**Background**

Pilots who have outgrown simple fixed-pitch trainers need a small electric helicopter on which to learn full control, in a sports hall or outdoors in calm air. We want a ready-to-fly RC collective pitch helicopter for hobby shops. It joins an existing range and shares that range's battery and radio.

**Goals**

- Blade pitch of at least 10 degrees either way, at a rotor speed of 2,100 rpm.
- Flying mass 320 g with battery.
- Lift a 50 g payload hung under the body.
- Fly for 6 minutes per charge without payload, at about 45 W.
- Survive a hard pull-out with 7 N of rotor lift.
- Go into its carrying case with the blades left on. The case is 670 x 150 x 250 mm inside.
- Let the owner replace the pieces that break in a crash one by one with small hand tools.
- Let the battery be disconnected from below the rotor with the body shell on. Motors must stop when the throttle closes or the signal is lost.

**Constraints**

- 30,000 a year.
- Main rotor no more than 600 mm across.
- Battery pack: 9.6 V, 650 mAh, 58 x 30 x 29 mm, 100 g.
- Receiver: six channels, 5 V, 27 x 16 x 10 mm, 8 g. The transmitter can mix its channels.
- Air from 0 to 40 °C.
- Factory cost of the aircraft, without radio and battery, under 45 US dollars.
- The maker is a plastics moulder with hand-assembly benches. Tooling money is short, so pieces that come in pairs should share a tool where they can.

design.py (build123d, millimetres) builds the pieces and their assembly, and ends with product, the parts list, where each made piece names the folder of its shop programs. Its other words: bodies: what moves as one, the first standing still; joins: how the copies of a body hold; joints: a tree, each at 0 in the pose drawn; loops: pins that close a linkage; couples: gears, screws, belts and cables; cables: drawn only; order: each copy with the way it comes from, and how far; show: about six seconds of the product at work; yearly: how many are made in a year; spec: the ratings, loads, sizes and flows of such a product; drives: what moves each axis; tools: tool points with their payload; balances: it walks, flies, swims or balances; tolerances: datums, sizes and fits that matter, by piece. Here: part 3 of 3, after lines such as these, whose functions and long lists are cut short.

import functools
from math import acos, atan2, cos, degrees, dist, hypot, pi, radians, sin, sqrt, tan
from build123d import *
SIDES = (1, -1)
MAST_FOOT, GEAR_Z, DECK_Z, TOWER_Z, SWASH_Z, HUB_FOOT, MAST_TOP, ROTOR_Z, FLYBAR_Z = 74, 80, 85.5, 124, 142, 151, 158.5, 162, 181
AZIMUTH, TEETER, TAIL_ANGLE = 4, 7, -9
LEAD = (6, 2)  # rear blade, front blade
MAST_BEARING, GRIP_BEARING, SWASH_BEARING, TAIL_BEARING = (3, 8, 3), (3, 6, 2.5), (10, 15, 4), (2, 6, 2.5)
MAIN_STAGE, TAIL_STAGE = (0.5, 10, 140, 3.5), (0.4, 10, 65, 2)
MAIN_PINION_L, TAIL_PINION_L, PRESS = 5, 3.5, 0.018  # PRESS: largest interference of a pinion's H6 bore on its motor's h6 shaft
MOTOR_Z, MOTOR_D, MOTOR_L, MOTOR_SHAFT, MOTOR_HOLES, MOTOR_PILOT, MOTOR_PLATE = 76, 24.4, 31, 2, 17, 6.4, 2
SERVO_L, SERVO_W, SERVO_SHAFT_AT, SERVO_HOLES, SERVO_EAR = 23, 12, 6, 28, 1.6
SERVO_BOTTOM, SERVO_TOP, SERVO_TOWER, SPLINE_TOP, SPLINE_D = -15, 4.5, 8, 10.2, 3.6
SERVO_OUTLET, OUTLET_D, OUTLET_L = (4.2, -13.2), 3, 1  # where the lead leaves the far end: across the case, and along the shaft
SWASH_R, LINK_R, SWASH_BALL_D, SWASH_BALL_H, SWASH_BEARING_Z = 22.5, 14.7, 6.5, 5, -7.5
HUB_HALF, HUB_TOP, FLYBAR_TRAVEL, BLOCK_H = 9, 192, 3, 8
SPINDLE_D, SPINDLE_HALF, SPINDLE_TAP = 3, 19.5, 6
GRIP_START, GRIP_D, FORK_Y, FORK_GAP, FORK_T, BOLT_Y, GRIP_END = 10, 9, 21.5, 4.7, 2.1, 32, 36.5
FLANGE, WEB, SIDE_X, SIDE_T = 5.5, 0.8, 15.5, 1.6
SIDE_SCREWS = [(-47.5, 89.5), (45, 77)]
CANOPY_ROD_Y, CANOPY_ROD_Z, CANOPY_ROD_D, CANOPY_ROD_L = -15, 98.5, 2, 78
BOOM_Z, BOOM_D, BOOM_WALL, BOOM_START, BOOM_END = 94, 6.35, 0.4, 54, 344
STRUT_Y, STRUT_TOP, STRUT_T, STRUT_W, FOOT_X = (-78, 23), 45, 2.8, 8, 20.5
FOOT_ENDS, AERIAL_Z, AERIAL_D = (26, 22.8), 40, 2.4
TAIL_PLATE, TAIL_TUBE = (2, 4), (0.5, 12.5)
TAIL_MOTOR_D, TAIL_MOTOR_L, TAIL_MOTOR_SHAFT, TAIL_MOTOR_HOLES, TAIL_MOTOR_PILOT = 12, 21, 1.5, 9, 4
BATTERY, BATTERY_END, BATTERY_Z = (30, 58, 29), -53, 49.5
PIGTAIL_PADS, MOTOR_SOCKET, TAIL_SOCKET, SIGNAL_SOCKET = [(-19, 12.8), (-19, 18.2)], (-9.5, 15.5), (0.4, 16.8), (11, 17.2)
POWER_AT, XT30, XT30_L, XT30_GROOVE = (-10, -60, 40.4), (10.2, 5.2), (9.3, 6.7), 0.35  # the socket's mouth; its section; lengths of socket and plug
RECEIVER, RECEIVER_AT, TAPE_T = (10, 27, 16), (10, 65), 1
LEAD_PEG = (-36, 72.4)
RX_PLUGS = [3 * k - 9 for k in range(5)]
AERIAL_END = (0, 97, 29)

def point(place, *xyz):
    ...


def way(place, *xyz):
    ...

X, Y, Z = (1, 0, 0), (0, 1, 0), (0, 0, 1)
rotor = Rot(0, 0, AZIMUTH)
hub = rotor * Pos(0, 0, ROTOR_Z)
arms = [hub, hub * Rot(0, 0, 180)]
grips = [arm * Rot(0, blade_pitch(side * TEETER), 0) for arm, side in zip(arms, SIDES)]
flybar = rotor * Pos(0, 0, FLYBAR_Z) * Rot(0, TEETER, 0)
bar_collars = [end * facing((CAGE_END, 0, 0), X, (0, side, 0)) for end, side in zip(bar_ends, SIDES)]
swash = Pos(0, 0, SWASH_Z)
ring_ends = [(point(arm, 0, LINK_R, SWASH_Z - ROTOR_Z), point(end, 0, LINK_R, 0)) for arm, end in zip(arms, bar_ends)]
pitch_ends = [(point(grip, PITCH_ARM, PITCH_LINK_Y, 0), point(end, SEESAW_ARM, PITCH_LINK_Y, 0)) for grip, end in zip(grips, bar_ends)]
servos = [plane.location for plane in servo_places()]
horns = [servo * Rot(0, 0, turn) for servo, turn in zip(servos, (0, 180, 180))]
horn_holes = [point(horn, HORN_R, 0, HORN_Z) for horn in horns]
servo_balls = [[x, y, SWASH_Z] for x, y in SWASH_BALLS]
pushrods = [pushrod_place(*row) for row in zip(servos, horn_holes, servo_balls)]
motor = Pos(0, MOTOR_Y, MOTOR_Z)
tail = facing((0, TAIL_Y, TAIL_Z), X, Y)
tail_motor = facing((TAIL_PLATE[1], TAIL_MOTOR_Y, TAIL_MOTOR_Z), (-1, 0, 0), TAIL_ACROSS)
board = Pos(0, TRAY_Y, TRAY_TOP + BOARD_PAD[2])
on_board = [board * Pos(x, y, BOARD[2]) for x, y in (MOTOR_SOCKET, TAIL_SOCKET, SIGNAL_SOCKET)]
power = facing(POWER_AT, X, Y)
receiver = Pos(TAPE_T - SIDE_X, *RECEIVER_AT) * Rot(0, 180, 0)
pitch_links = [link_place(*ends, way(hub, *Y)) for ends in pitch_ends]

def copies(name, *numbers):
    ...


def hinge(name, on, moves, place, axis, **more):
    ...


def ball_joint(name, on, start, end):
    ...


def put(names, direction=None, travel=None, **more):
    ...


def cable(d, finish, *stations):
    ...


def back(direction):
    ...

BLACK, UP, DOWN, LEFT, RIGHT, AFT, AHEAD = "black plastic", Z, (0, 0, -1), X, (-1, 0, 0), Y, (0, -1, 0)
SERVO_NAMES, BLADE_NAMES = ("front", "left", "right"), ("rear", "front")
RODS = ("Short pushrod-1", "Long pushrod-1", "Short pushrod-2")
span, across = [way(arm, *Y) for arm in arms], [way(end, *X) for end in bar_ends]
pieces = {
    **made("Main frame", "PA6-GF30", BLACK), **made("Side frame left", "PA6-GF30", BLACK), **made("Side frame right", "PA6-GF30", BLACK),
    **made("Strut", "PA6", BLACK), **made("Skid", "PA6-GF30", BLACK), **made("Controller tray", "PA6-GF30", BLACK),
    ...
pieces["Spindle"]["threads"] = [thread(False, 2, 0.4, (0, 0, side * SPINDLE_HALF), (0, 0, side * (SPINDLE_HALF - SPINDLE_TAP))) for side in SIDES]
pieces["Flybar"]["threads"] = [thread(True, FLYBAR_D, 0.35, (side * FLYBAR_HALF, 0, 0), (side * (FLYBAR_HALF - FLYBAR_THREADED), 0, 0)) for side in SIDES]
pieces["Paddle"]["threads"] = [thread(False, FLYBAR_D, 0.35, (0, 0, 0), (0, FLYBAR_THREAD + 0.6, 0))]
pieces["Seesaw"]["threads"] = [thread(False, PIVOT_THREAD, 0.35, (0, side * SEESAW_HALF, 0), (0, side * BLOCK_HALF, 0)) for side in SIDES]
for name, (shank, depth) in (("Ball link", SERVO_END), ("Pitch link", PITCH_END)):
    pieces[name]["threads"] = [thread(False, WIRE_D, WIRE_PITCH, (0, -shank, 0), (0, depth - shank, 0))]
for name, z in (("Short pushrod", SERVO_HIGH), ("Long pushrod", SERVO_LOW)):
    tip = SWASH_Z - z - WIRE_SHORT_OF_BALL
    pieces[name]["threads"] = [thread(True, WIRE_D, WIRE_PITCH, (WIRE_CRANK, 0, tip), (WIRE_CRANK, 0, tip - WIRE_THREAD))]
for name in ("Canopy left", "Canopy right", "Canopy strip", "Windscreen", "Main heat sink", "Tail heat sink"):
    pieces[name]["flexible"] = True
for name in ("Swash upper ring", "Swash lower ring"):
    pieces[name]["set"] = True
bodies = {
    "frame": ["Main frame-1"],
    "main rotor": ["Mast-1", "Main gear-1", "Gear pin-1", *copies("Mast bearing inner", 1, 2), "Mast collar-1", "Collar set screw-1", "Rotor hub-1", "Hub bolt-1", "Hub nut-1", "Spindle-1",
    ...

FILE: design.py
# The transmitter's mixing keeps the three servos together within the swashplate's ranges.
joints = [
    hinge("main rotor", "frame", "main rotor", Pos(0, 0, (DECK_Z + TOWER_Z) / 2), DOWN),
    hinge("main motor", "frame", "main motor", motor, DOWN),
    hinge("tail rotor", "frame", "tail rotor", tail * Pos(0, 0, sum(TAIL_TUBE) / 2), DOWN),
    hinge("tail motor", "frame", "tail motor", tail_motor, UP),
    {"name": "collective", "type": "slide", "on": "main rotor", "moves": "swash ball", "at": [0, 0, SWASH_Z], "axis": list(UP), "range": [-FLYBAR_TRAVEL, FLYBAR_TRAVEL]},
    {"name": "swash tilt", "type": "ball", "on": "swash ball", "moves": "swash upper", "at": [0, 0, SWASH_Z], "axis": list(UP), "range": [-13, 13]},
    hinge("swash bearing", "swash upper", "swash lower", swash * Pos(0, 0, SWASH_BEARING_Z + SWASH_BEARING[2] / 2), UP),
    {"name": "flybar slide", "type": "slide", "on": "main rotor", "moves": "slide block", "at": [0, 0, FLYBAR_Z], "axis": list(UP), "range": [-FLYBAR_TRAVEL, FLYBAR_TRAVEL]},
    hinge("teeter", "slide block", "seesaw", flybar, Y, range=[-15 - TEETER, 15 - TEETER], holds_by="load"),
    hinge("paddle pitch", "seesaw", "flybar", flybar, X, range=[-20, 20]),
]
loops = [{"between": ["rear ring link", "rear grip"], "type": "slot", "at": point(hub, 3, LINK_R, 0), "axis": span[0], "along": list(UP)}]
for k, name in enumerate(SERVO_NAMES):
    bodies[f"{name} horn"] = [f"{piece}-{k + 1}" for piece in ("Servo output", "Servo horn", "Horn screw")]
    bodies[f"{name} pushrod"] = [RODS[k], f"Ball link-{k + 1}"]
    raising = Vector(way(horns[k], *Y)).Z
    joints.append(hinge(f"{name} servo", "frame", f"{name} horn", servos[k] * Pos(0, 0, SERVO_TOWER), (0, 0, round(raising)), range=[-45, 45]))
    if name == "front":  # this rod swings in the plane of the guide's slot; the other two also rock in their horns
        joints.append(hinge("front pushrod", "front horn", "front pushrod", Pos(horn_holes[k]), X, range=[-60, 60]))
        loops.append({"between": ["front pushrod", "swash lower"], "type": "ball", "at": servo_balls[k]})
    else:
        joints.append(ball_joint(f"{name} pushrod", "swash lower", servo_balls[k], horn_holes[k]))
        loops.append({"between": [f"{name} pushrod", f"{name} horn"], "type": "ball", "at": horn_holes[k]})
for k, name in enumerate(BLADE_NAMES):
    bodies[f"{name} grip"] = [f"Blade grip-{k + 1}", *copies("Grip bearing outer", 2 * k + 1, 2 * k + 2), f"Blade bolt-{k + 1}", f"Blade nut-{k + 1}"]
    bodies[f"{name} blade"] = [f"Main blade-{k + 1}"]
    bodies[f"{name} ring link"] = [f"Ring link-{k + 1}"]
    bodies[f"{name} pitch link"] = [*copies("Pitch link", 2 * k + 1, 2 * k + 2), f"Pitch rod-{k + 1}"]
    joints += [hinge(f"{name} blade pitch", "main rotor", f"{name} grip", arms[k] * Pos(0, (GRIP_START + SPINDLE_HALF) / 2, 0), AHEAD, range=[-32, 32]),
               hinge(f"{name} blade lag", f"{name} grip", f"{name} blade", grips[k] * Pos(0, BOLT_Y, 0), UP, range=[LEAD[k] - 110, LEAD[k] + 97],
                     holds_by=[f"Blade grip-{k + 1}", f"Main blade-{k + 1}"]),
               ball_joint(f"{name} ring link", "swash upper", *ring_ends[k]),
               ball_joint(f"{name} pitch link", f"{name} grip", *pitch_ends[k])]
    loops += [{"between": [f"{name} ring link", "flybar"], "type": "ball", "at": ring_ends[k][1]},
              {"between": [f"{name} pitch link", "seesaw"], "type": "ball", "at": pitch_ends[k][1]}]

joins = [
    ["Mast bearing inner-2", "Mast-1", "press"],  # a push fit: the mast slides out, and the ring stays in its bearing
    *[[f"Mast bearing outer-{k}", "Main frame-1", "press"] for k in (1, 2)], *[[f"Tail bearing outer-{k}", "Tail case-1", "press"] for k in (1, 2)],
    *[[f"Grip bearing outer-{k}", f"Blade grip-{(k + 1) // 2}", "press"] for k in (1, 2, 3, 4)],
    ["Swash lower ring-1", "Swash bearing outer-1", "stake"], ["Swash upper ring-1", "Swash bearing inner-1", "stake"],
    ["Main pinion-1", "Main motor armature-1", "press"], ["Tail pinion-1", "Tail motor armature-1", "press"], ["Gear pin-1", "Mast-1", "press"],
    ["Tail gear-1", "Tail shaft-1", "press"], *[[f"Tail clip-{k}", "Tail shaft-1", "snap"] for k in (1, 2)],
    ["Boom-1", "Main frame-1", "clamp"], ["Boom-1", "Tail case-1", "clamp"], *[[f"{motor_name} heat sink-1", f"{motor_name} motor can-1", "clamp"] for motor_name in ("Main", "Tail")],
    *[[f"Flybar collar-{k}", "Flybar cage-1", "press"] for k in (1, 2)],
    *[[f"Damper-{k}", piece, "press"] for k in (1, 2) for piece in ("Rotor hub-1", "Spindle-1")],
    ["Aerial tube-1", "Strut-2", "press"], ["Canopy rod-1", "Main frame-1", "glue"],
    *[[lap, f"Canopy {side}-1", "glue"] for lap in ("Canopy strip-1", "Windscreen-1") for side in ("left", "right")],
    ["Grommet-1", "Canopy left-1", "snap"], ["Grommet-2", "Canopy right-1", "snap"], *[[f"Grommet-{k}", "Canopy rod-1", "press"] for k in (1, 2)],
    *[["Controller tray-1", f"Side frame {side}-1", "press"] for side in ("left", "right")],
    ["Receiver tape-1", "Side frame right-1", "glue"], ["Receiver-1", "Receiver tape-1", "glue"], *[[f"Servo plug-{k}", "Receiver-1", "press"] for k in range(1, 6)],
    ["Board pad-1", "Controller tray-1", "glue"], ["Controller board-1", "Board pad-1", "glue"], ["Power socket-1", "Side frame right-1", "snap"],
    *[[f"{kind} socket-1", "Controller board-1", "solder"] for kind in ("Motor", "Tail", "Signal")],
    *[[f"{kind} plug-1", f"{kind} socket-1", "press"] for kind in ("Power", "Motor", "Tail", "Signal")],  # the plugs on the board also latch
    ["Rubber band-1", "Side frame left-1", "tie"], ["Rubber band-1", "Side frame right-1", "tie"], ["Rubber band-1", "Battery-1", "tie"],  # stretched to twice its length and hooked on
]


def rings(name, k):
    return [f"{name} inner-{k}", f"{name} outer-{k}"]


def servo_steps(k):
    out, side = way(servos[k], *Z), (LEFT, LEFT, RIGHT)[k]
    return [put([f"Servo case-{k + 1}", f"Servo output-{k + 1}"], side, 25), put(copies("Servo screw", 2 * k + 1, 2 * k + 2), side, 8)], [
        {"group": f"link {k + 1}", "steps": [put(RODS[k]), put(f"Servo horn-{k + 1}", along=RODS[k]), put(f"Ball link-{k + 1}", way(pushrods[k], *Z), 8)]},
        put(f"@link {k + 1}", out, 12), put(f"Horn screw-{k + 1}", out, 7)]


def grip_steps(k):
    return [{"group": f"grip {k + 1}", "steps": [put(f"Blade grip-{k + 1}"), put(rings("Grip bearing", 2 * k + 1), back(span[k]), 5), put(f"Grip sleeve-{k + 1}", span[k], 30),
                                                  put(rings("Grip bearing", 2 * k + 2), span[k], 25)]},
            put(f"Damper-{k + 1}", span[k], 15), put(f"Grip spacer-{k + 1}", span[k], 15), put(f"@grip {k + 1}", span[k], 30), put(f"Catch washer-{k + 1}", span[k], 28), put(f"Spindle screw-{k + 1}", span[k], 28)]


def pitch_link_steps(k):
    along = way(pitch_links[k], *Y)
    return [{"group": f"pitch link {k + 1}", "steps": [put(f"Pitch rod-{k + 1}"), put(f"Pitch link-{2 * k + 1}", back(along), 6), put(f"Pitch link-{2 * k + 2}", along, 6)]},
            put(f"@pitch link {k + 1}", back(span[k]), 5)]


def ring_link_step(k):
    """Over the grip, held high to pass the lower ring's posts, then down and onto both balls."""
    return put(f"Ring link-{k + 1}", path=[way(arms[k], 0, 2.8, 0), [0, 0, 4.6], way(arms[k], 0, 25, 0)])


order = [
    put("Main frame-1"), put(rings("Mast bearing", 1), DOWN, 6), put(rings("Mast bearing", 2), UP, 6), put("Canopy rod-1", LEFT, 50),
    put("Main gear-1", LEFT, 60), put("Mast-1", UP, 55), put("Gear pin-1", way(rotor, *X), 10), put("Mast collar-1", UP, 38), put("Collar set screw-1", way(rotor, *X), 5),
    {"group": "main motor", "steps": [put(["Main motor can-1", "Main motor armature-1"]), put("Main pinion-1", UP, 8), put("Main heat sink-1", DOWN, 30)]},
    put("@main motor", DOWN, 15), put(copies("Motor screw", 1, 2), UP, 8),
    {"group": "tail", "steps": [
        put("Tail case-1"), put(rings("Tail bearing", 1), RIGHT, 6), put(rings("Tail bearing", 2), LEFT, 6),
        {"group": "tail motor", "steps": [put(["Tail motor can-1", "Tail motor armature-1"]), put("Tail pinion-1", RIGHT, 8), put("Tail heat sink-1", LEFT, 25)]},
        put("@tail motor", LEFT, 12), put(copies("Tail motor screw", 1, 2), RIGHT, 12),
        {"group": "tail shaft", "steps": [put("Tail shaft-1"), put("Tail gear-1", RIGHT, 25)]},
        put("Tail fin-1", RIGHT, 8), put(copies("Fin screw", 1, 2), RIGHT, 10), put("Boom-1", AHEAD, 25), put("Sleeve screw-1", UP, 8),
        put("@tail shaft", RIGHT, 25), put("Tail clip-2", UP, 6), put("Tail rotor-1", RIGHT, 12), put("Tail clip-1", UP, 6)]},
    put("@tail", AFT, 20), put("Boom bolt-1", RIGHT, 18), put("Boom nut-1", LEFT, 5),
    *[step for k in range(3) for step in servo_steps(k)[0]],
    # The swashplate is pressed and staked on the bench
    {"group": "swashplate", "steps": [put("Swash lower ring-1"), put(rings("Swash bearing", 1), UP, 12), put("Swash upper ring-1", UP, 12), put("Swash ball-1", UP, 6)]},
    put("@swashplate", UP, 28),
    {"group": "head", "steps": [
        put("Rotor hub-1"), put("Spindle-1", span[0], 25), *grip_steps(0), *grip_steps(1),
        {"group": "seesaw", "steps": [put("Seesaw-1"), put("Slide block-1", UP, 9), *[put(f"Pivot screw-{k + 1}", span[k], 6) for k in range(2)]]},
        put("@seesaw", UP, 17), *pitch_link_steps(0), *pitch_link_steps(1),
        {"group": "cage", "steps": [put("Flybar cage-1"), *[put(f"Flybar collar-{k + 1}", across[k], 5) for k in range(2)]]},
        put("@cage", way(flybar, *Z), 15), put("Flybar-1", across[0], 120), *[put(f"Flybar screw-{k + 1}", way(bar_collars[k], *X), 5) for k in range(2)],
        *[put(f"{name}-{k + 1}", across[k], 14) for name in ("Paddle nut", "Paddle") for k in range(2)], put("Head button-1", UP, 6), put("Button screw-1", UP, 7)]},
    put("@head", UP, 12), put("Hub bolt-1", way(rotor, *X), 12), put("Hub nut-1", back(way(rotor, *X)), 4), ring_link_step(0), ring_link_step(1),
    put("Swash guide-1", path=[[0, 0, 2.5], [0, 12, 0]]), put("Guide screw-1", UP, 8),
    *[step for k in range(3) for step in servo_steps(k)[1]],
    put("Side frame left-1", LEFT, 20), put(copies("Frame screw", 1, 2), LEFT, 8), put("Controller tray-1", RIGHT, 10),
    {"group": "right side", "steps": [put("Side frame right-1"), put("Receiver tape-1", LEFT, 5), put("Receiver-1", LEFT, 5)]},
    put("@right side", RIGHT, 30), put(copies("Frame screw", 3, 4), RIGHT, 8), put(copies("Servo plug", 1, 2, 3, 4, 5), LEFT, 8),
    put(copies("Strut", 1, 2), DOWN, 10), put(copies("Strut screw", 1, 2, 3, 4), DOWN, 8), put(copies("Skid", 1, 2), AHEAD, 125),
    put(copies("Skid screw", 1, 2), RIGHT, 9), put(copies("Skid screw", 3, 4), LEFT, 9), put("Aerial tube-1", AFT, 10),
    {"group": "controller", "steps": [put("Controller board-1"), put(["Motor socket-1", "Tail socket-1", "Signal socket-1"], UP, 5)]},
    put("Board pad-1", UP, 10), put("@controller", UP, 10), put("Power socket-1", DOWN, 8), put(["Motor plug-1", "Tail plug-1", "Signal plug-1"], UP, 12),
    put("Battery-1", AHEAD, 50), put("Rubber band-1", in_place="wound"),
    *[step for k in range(2) for step in (put(f"Main blade-{k + 1}", span[k], 15), put(f"Blade bolt-{k + 1}", way(grips[k], *Z), 14), put(f"Blade nut-{k + 1}", way(grips[k], *DOWN), 4))],
    {"group": "canopy", "steps": [put("Canopy left-1"), put("Canopy strip-1", RIGHT, 10), put("Canopy right-1", RIGHT, 10), put("Windscreen-1", UP, 30), put("Grommet-1", LEFT, 5), put("Grommet-2", RIGHT, 5)]},
    put("@canopy", AHEAD, 130),  # its sides are sprung apart by hand to go over the rod's ends
    put("Power plug-1", LEFT, 8),  # last, from underneath, with the canopy on and the hand below the rotor
]

RED, DARK, BROWN, ORANGE, CORE_D, POWER_D = "#c8202c plastic", "black rubber", "#5a3420 plastic", "#e07818 plastic", 0.9, 1.7
SERVO_PITCH, SIGNAL_PITCH = 2.54, 2  # between the pins of a servo plug, and of the JST PH plug


def plug_top(k, x, height):
    return point(on_board[k], x, 0, height), UP


def into_receiver(k, pin=0):
    """Pin 0 is the middle one, 5 V; pin 1 is the signal's, at the plug's cut corner."""
    return point(receiver, -RECEIVER[0] - 7, RX_PLUGS[k], pin * SERVO_PITCH), RIGHT


def out_of_servo(k):
    return point(servos[k], SERVO_L - SERVO_SHAFT_AT + OUTLET_L, *SERVO_OUTLET), AFT


def along_left_frame(k, pin=0):
    """Down outside the left side frame, under its peg, and in through its window to plug k."""
    x, (y, z) = SIDE_X + SIDE_T + 0.8 + 1.1 * k, LEAD_PEG
    return [((x + 1, y - 6, 91), DOWN), ((x, y - 6, z + 2), DOWN), ((x, y, z - 4), AFT), ((x, 3 * k - 14, RECEIVER_AT[1]), AFT), into_receiver(k, pin)]


def behind_post(x):
    """The side frame's rear post keeps the lead off the main gear."""
    y, z = SIDE_SCREWS[1]
    return [((x, y + 4, z + 1), DOWN), ((x, y - 2, z - 5.5), AHEAD)]


def servo_lead(*stations, to_earth=None):
    """Signal, 5 V and earth side by side; they turn with each bend, and fan out to their pins. to_earth: from 5 V to earth on a plug at the lead's start."""
    ways = [Vector(direction).normalized() for _, direction in stations]
    rows = [Vector(UP)]
    for before, after in zip(ways[-2::-1], ways[::-1]):
        rows.insert(0, rows[0] - (before + after) * (rows[0].dot(before) / (1 + before.dot(after))))
    steps = [Vector(to_earth) if to_earth else rows[0] * CORE_D, *(row * CORE_D for row in rows[1:-1]), rows[-1] * SERVO_PITCH]
    return [cable(CORE_D, finish, *((Vector(place) + step * k, direction) for (place, direction), step in zip(stations, steps))) for k, finish in zip((-1, 0, 1), (ORANGE, RED, BROWN))]

def battery_lead(side, finish):
    """From under the pack's rear end, in a loop that lets the plug be pulled."""
    cup, z = point(power, 2.5 * side, 0, XT30_L[1] + 2.5), 44 + 1.2 * side
    return cable(POWER_D, finish, ((-2.5 - 1.3 * side, BATTERY_END - 3.5, BATTERY_Z), (0, -1, -1)), ((-2 - 1.3 * side, -64.5, 46.3), (0.15, -1, -0.1)),
                 ((5, -72.5 + 0.2 * side, z + 1.3), (1, -0.1, -0.2)), ((11.8 + 1.2 * side, -66.8 + 1.3 * side, z - 2.2), (0, 1, -0.3)), ((5.5, *cup[1:]), RIGHT), (cup, RIGHT))


def pigtail(side, finish):
    """From under the controller, down outside the right side frame, with slack for the foam pad."""
    pad, cup = point(board, *PIGTAIL_PADS[side > 0], 0), point(power, 2.5 * side, 1.2, -XT30_L[0] - 1.4)
    return cable(POWER_D, finish, (pad, DOWN), ((-22.5, pad[1], 70), DOWN), ((-19, cup[1], 55), DOWN), (cup, DOWN))


def motor_lead(side, finish):
    """Down the corner behind the battery's wall, 5 mm from the can."""
    x, y, tag = -13.5 + 0.9 * side, BATTERY_END + 2.2, point(motor, -0.9, side * 0.36 * MOTOR_D, -MOTOR_L - 1.7)
    top = plug_top(0, 2 * side, 12.5)[0]
    return cable(POWER_D, finish, (top, (0, -0.3, 1)), (((top[0] + x) / 2, -55.2, top[2] + 7), (x - top[0], 10, 0)), ((x, y + 0.6, top[2] + 1), (0, -0.1, -1)), ((x, y, 88), DOWN), ((x, y, 49), DOWN),
                 ((-8.5 + side, -44.5 + 4 * side, 41.5), (1 - 0.4 * side, 0.9 + 0.6 * side, 0)), (tag, (1, 0.4, 0.3)))


def tail_lead(side, finish):
    """Over the canopy rod, which keeps it off the main gear, through the boom, over the tail case's plate, and along the back of the motor."""
    x, z, tag = 0.65 * side, BOOM_Z + 0.65 * side, point(tail_motor, 0, -side * 0.36 * TAIL_MOTOR_D, -TAIL_MOTOR_L - 1.5)
    y = BOOM_END + 2.2 - 0.3 * side
    if side > 0:
        along_motor = [((14, 355, 97), (1, 0.5, -0.2)), ((23.8, 356.3, 95.7), LEFT), ((tag[0] + 0.2, tag[1] + 0.1, tag[2] + 0.1), (0.25, -0.6, -0.8))]
    else:
        along_motor = [((12, 355.8, 96.6), (1, 0.8, -0.5)), ((24, 359, 89.5), (1, -0.1, -0.4)), ((tag[0] + 1.3, 355, 87), (0, -1, -0.2)), ((tag[0] + 0.3, tag[1] + 0.6, tag[2]), (-0.3, -1, 0))]
    return cable(1.1, finish, plug_top(1, 1.25 * side, 9.5), ((-4.5 + side, -55.5, z + 8), (-1, 0.8, 0)), ((-9, -47, z + 5), (-0.2, 2, -1)), ((-10, -35, z), AFT), ((-10, CANOPY_ROD_Y, z + 6.8), AFT),
                 ((-10, 8, z), AFT), ((-9, 38.5, z), AFT), ((0, 52, z), AFT), ((x, BOOM_END - 8, BOOM_Z), AFT), ((x + 0.2, BOOM_END - 1.5, BOOM_Z), AFT), ((x + 0.6, y, BOOM_Z + 3.6), (0.3, 0, 1)),
                 ((x + 4.8, y + 2, 100.2 - 0.3 * side), (1, 0.7, -0.1)), *along_motor)


# Supply: the 9.6 V pack feeds the controller through an XT30 plug (15 A) and 18 AWG leads: 5 A in flight, 12.5 A with all drives at their peak.
# That plug is the switch. It is reached from underneath with the canopy on, and fits no other socket.
# Fuses: F1, 10 A, for the motors; F3, 2 A, for the tail motor alone; F2, 2 A, for the regulator, so that the servos still work when F1 has blown.
# 5 V rail: the controller's 2 A step-down regulator, 0.6 A in flight and 1.5 A at most, through the signal lead to the receiver, and from there to the servos.
# Main motor: MOSFET Q1 on 9.6 V, 3.6 A and 8.3 A at its peak, VH plug (10 A), 18 AWG pair.
# Tail motor: MOSFET Q2, pulsed to 7.2 V, 1.2 A and 3 A at its peak, XH plug (3 A), 24 AWG pair in the boom.
# Servos: channels 2, 6 and 1 of the receiver, each by its own three-core lead. Throttle and rudder, channels 3 and 4: the signal lead.
# Pins: both motors' red cores are on pin 1, plus. The signal plug has 1 earth (brown), 2 5 V (red), 3 throttle and 4 rudder (orange).
# The yaw gyro stands upright on the controller, behind a filter and an amplifier. The controller cuts both motors when the throttle is closed or the signal is lost.
cables = [
    *[lead(side, finish) for lead in (battery_lead, pigtail, motor_lead, tail_lead) for side, finish in zip(SIDES, (DARK, RED))],
    *servo_lead(plug_top(2, -1, 8.5), ((13.5, -51.5, 102.5), (1, 2, 0)), *along_left_frame(0), to_earth=(-SIGNAL_PITCH, 0, 0)),
    cable(CORE_D, ORANGE, plug_top(2, 3, 8.5), ((17, -51.5, 102.5), (1, 2, 0)), *along_left_frame(1, pin=1)),
    *servo_lead(out_of_servo(0), ((26.3, -10, 102.8), LEFT), ((30.5, -14.5, 102.8), AHEAD), ((26, -35, 100), (-0.5, -1, -0.5)), *along_left_frame(2)),
    *servo_lead(out_of_servo(1), ((-11, 46, 96), (-1, 0.5, -2)), *behind_post(-11), ((-3, 33, 68), (2, -2, -0.5)), ((9, 19, 65), AHEAD), into_receiver(4)),
    *servo_lead(out_of_servo(2), ((10, 46, 97.5), (0.3, 0.3, -1)), *behind_post(11), ((13, 17, 65), AHEAD), into_receiver(3)),
    cable(CORE_D, DARK, (point(receiver, -5, 0, RECEIVER[2] / 2), DOWN), ((-5, 11, 46), (0.6, 0.3, -1)), ((0, 18, AERIAL_Z), AFT), ((0, 32, AERIAL_Z), AFT), ((0, 51.7, 38.05), (0, 5, -1)), (AERIAL_END, (0, 5, -1)),
          ((0, 120, 28), AFT), ((0, 180, 18.6), (0, 4, -1)), ((0, 224, 1), (0, 2, -1))),  # the aerial
]


def flown(front, left, right, teeter, turns, seconds, **more):
    move = {"front servo": front, "left servo": left, "right servo": right, "teeter": teeter - TEETER, "main rotor": 360 * turns, "tail rotor": 1080 * turns}
    return {"move": move, "seconds": seconds, **more}


product = {
    "name": "RC collective pitch helicopter",
    "yearly": 30000,
    "pieces": pieces,
    "bodies": bodies,
    "joins": joins,
    "joints": joints,
    "loops": loops,
    "couples": [{"follows": "main motor", "drive": "main rotor", "ratio": -MAIN_STAGE[2] / MAIN_STAGE[1], "between": ["Main pinion-1", "Main gear-1"]},
                {"follows": "tail motor", "drive": "tail rotor", "ratio": -TAIL_STAGE[2] / TAIL_STAGE[1], "between": ["Tail pinion-1", "Tail gear-1"]}],
    "drives": [{"joint": "main rotor", "by": ["Main motor can-1", "Main motor armature-1"], "rated": 0.13, "peak": 0.3, "speed": 12600},
               {"joint": "tail rotor", "by": ["Tail motor can-1", "Tail motor armature-1"], "rated": 0.006, "peak": 0.015, "speed": 39000},
               *[{"joint": f"{name} servo", "by": [f"Servo case-{k + 1}", f"Servo output-{k + 1}"], "rated": 0.05, "peak": 0.12, "speed": 500} for k, name in enumerate(SERVO_NAMES)]],
    "tools": [{"on": "Strut-2", "at": [0, STRUT_Y[1], STRUT_TOP - STRUT_T], "payload_kg": 0.05}],
    "balances": True,
    "tolerances": {name: {"features": [{"at": [0, 0, length / 2], "size": "H6"}]} for name, length in (("Main pinion", MAIN_PINION_L), ("Tail pinion", TAIL_PINION_L))},
    "cables": cables,
    "order": order,
    "show": [flown(-14, -14, -14, 0, 0, 0.7), flown(14, 14, 14, 0, 0, 0.7), flown(-26, 13, 13, -7, 0, 0.7), flown(0, 24, -24, 7, 0, 0.7),
             flown(6, 10, 10, 0, 0.5, 1), flown(6, 10, 10, 0, 3, 2.5, steady=True)],
    "spec": {"grams": 320, "volts": 9.6, "watts": 45, "run_hours": 0.1, "rpm": 2100,
             "loads": [{"joint": "main rotor", "newton_metres": 0.3}, {"on": "Rotor hub-1", "newtons": 7, "way": list(UP)}]},
}
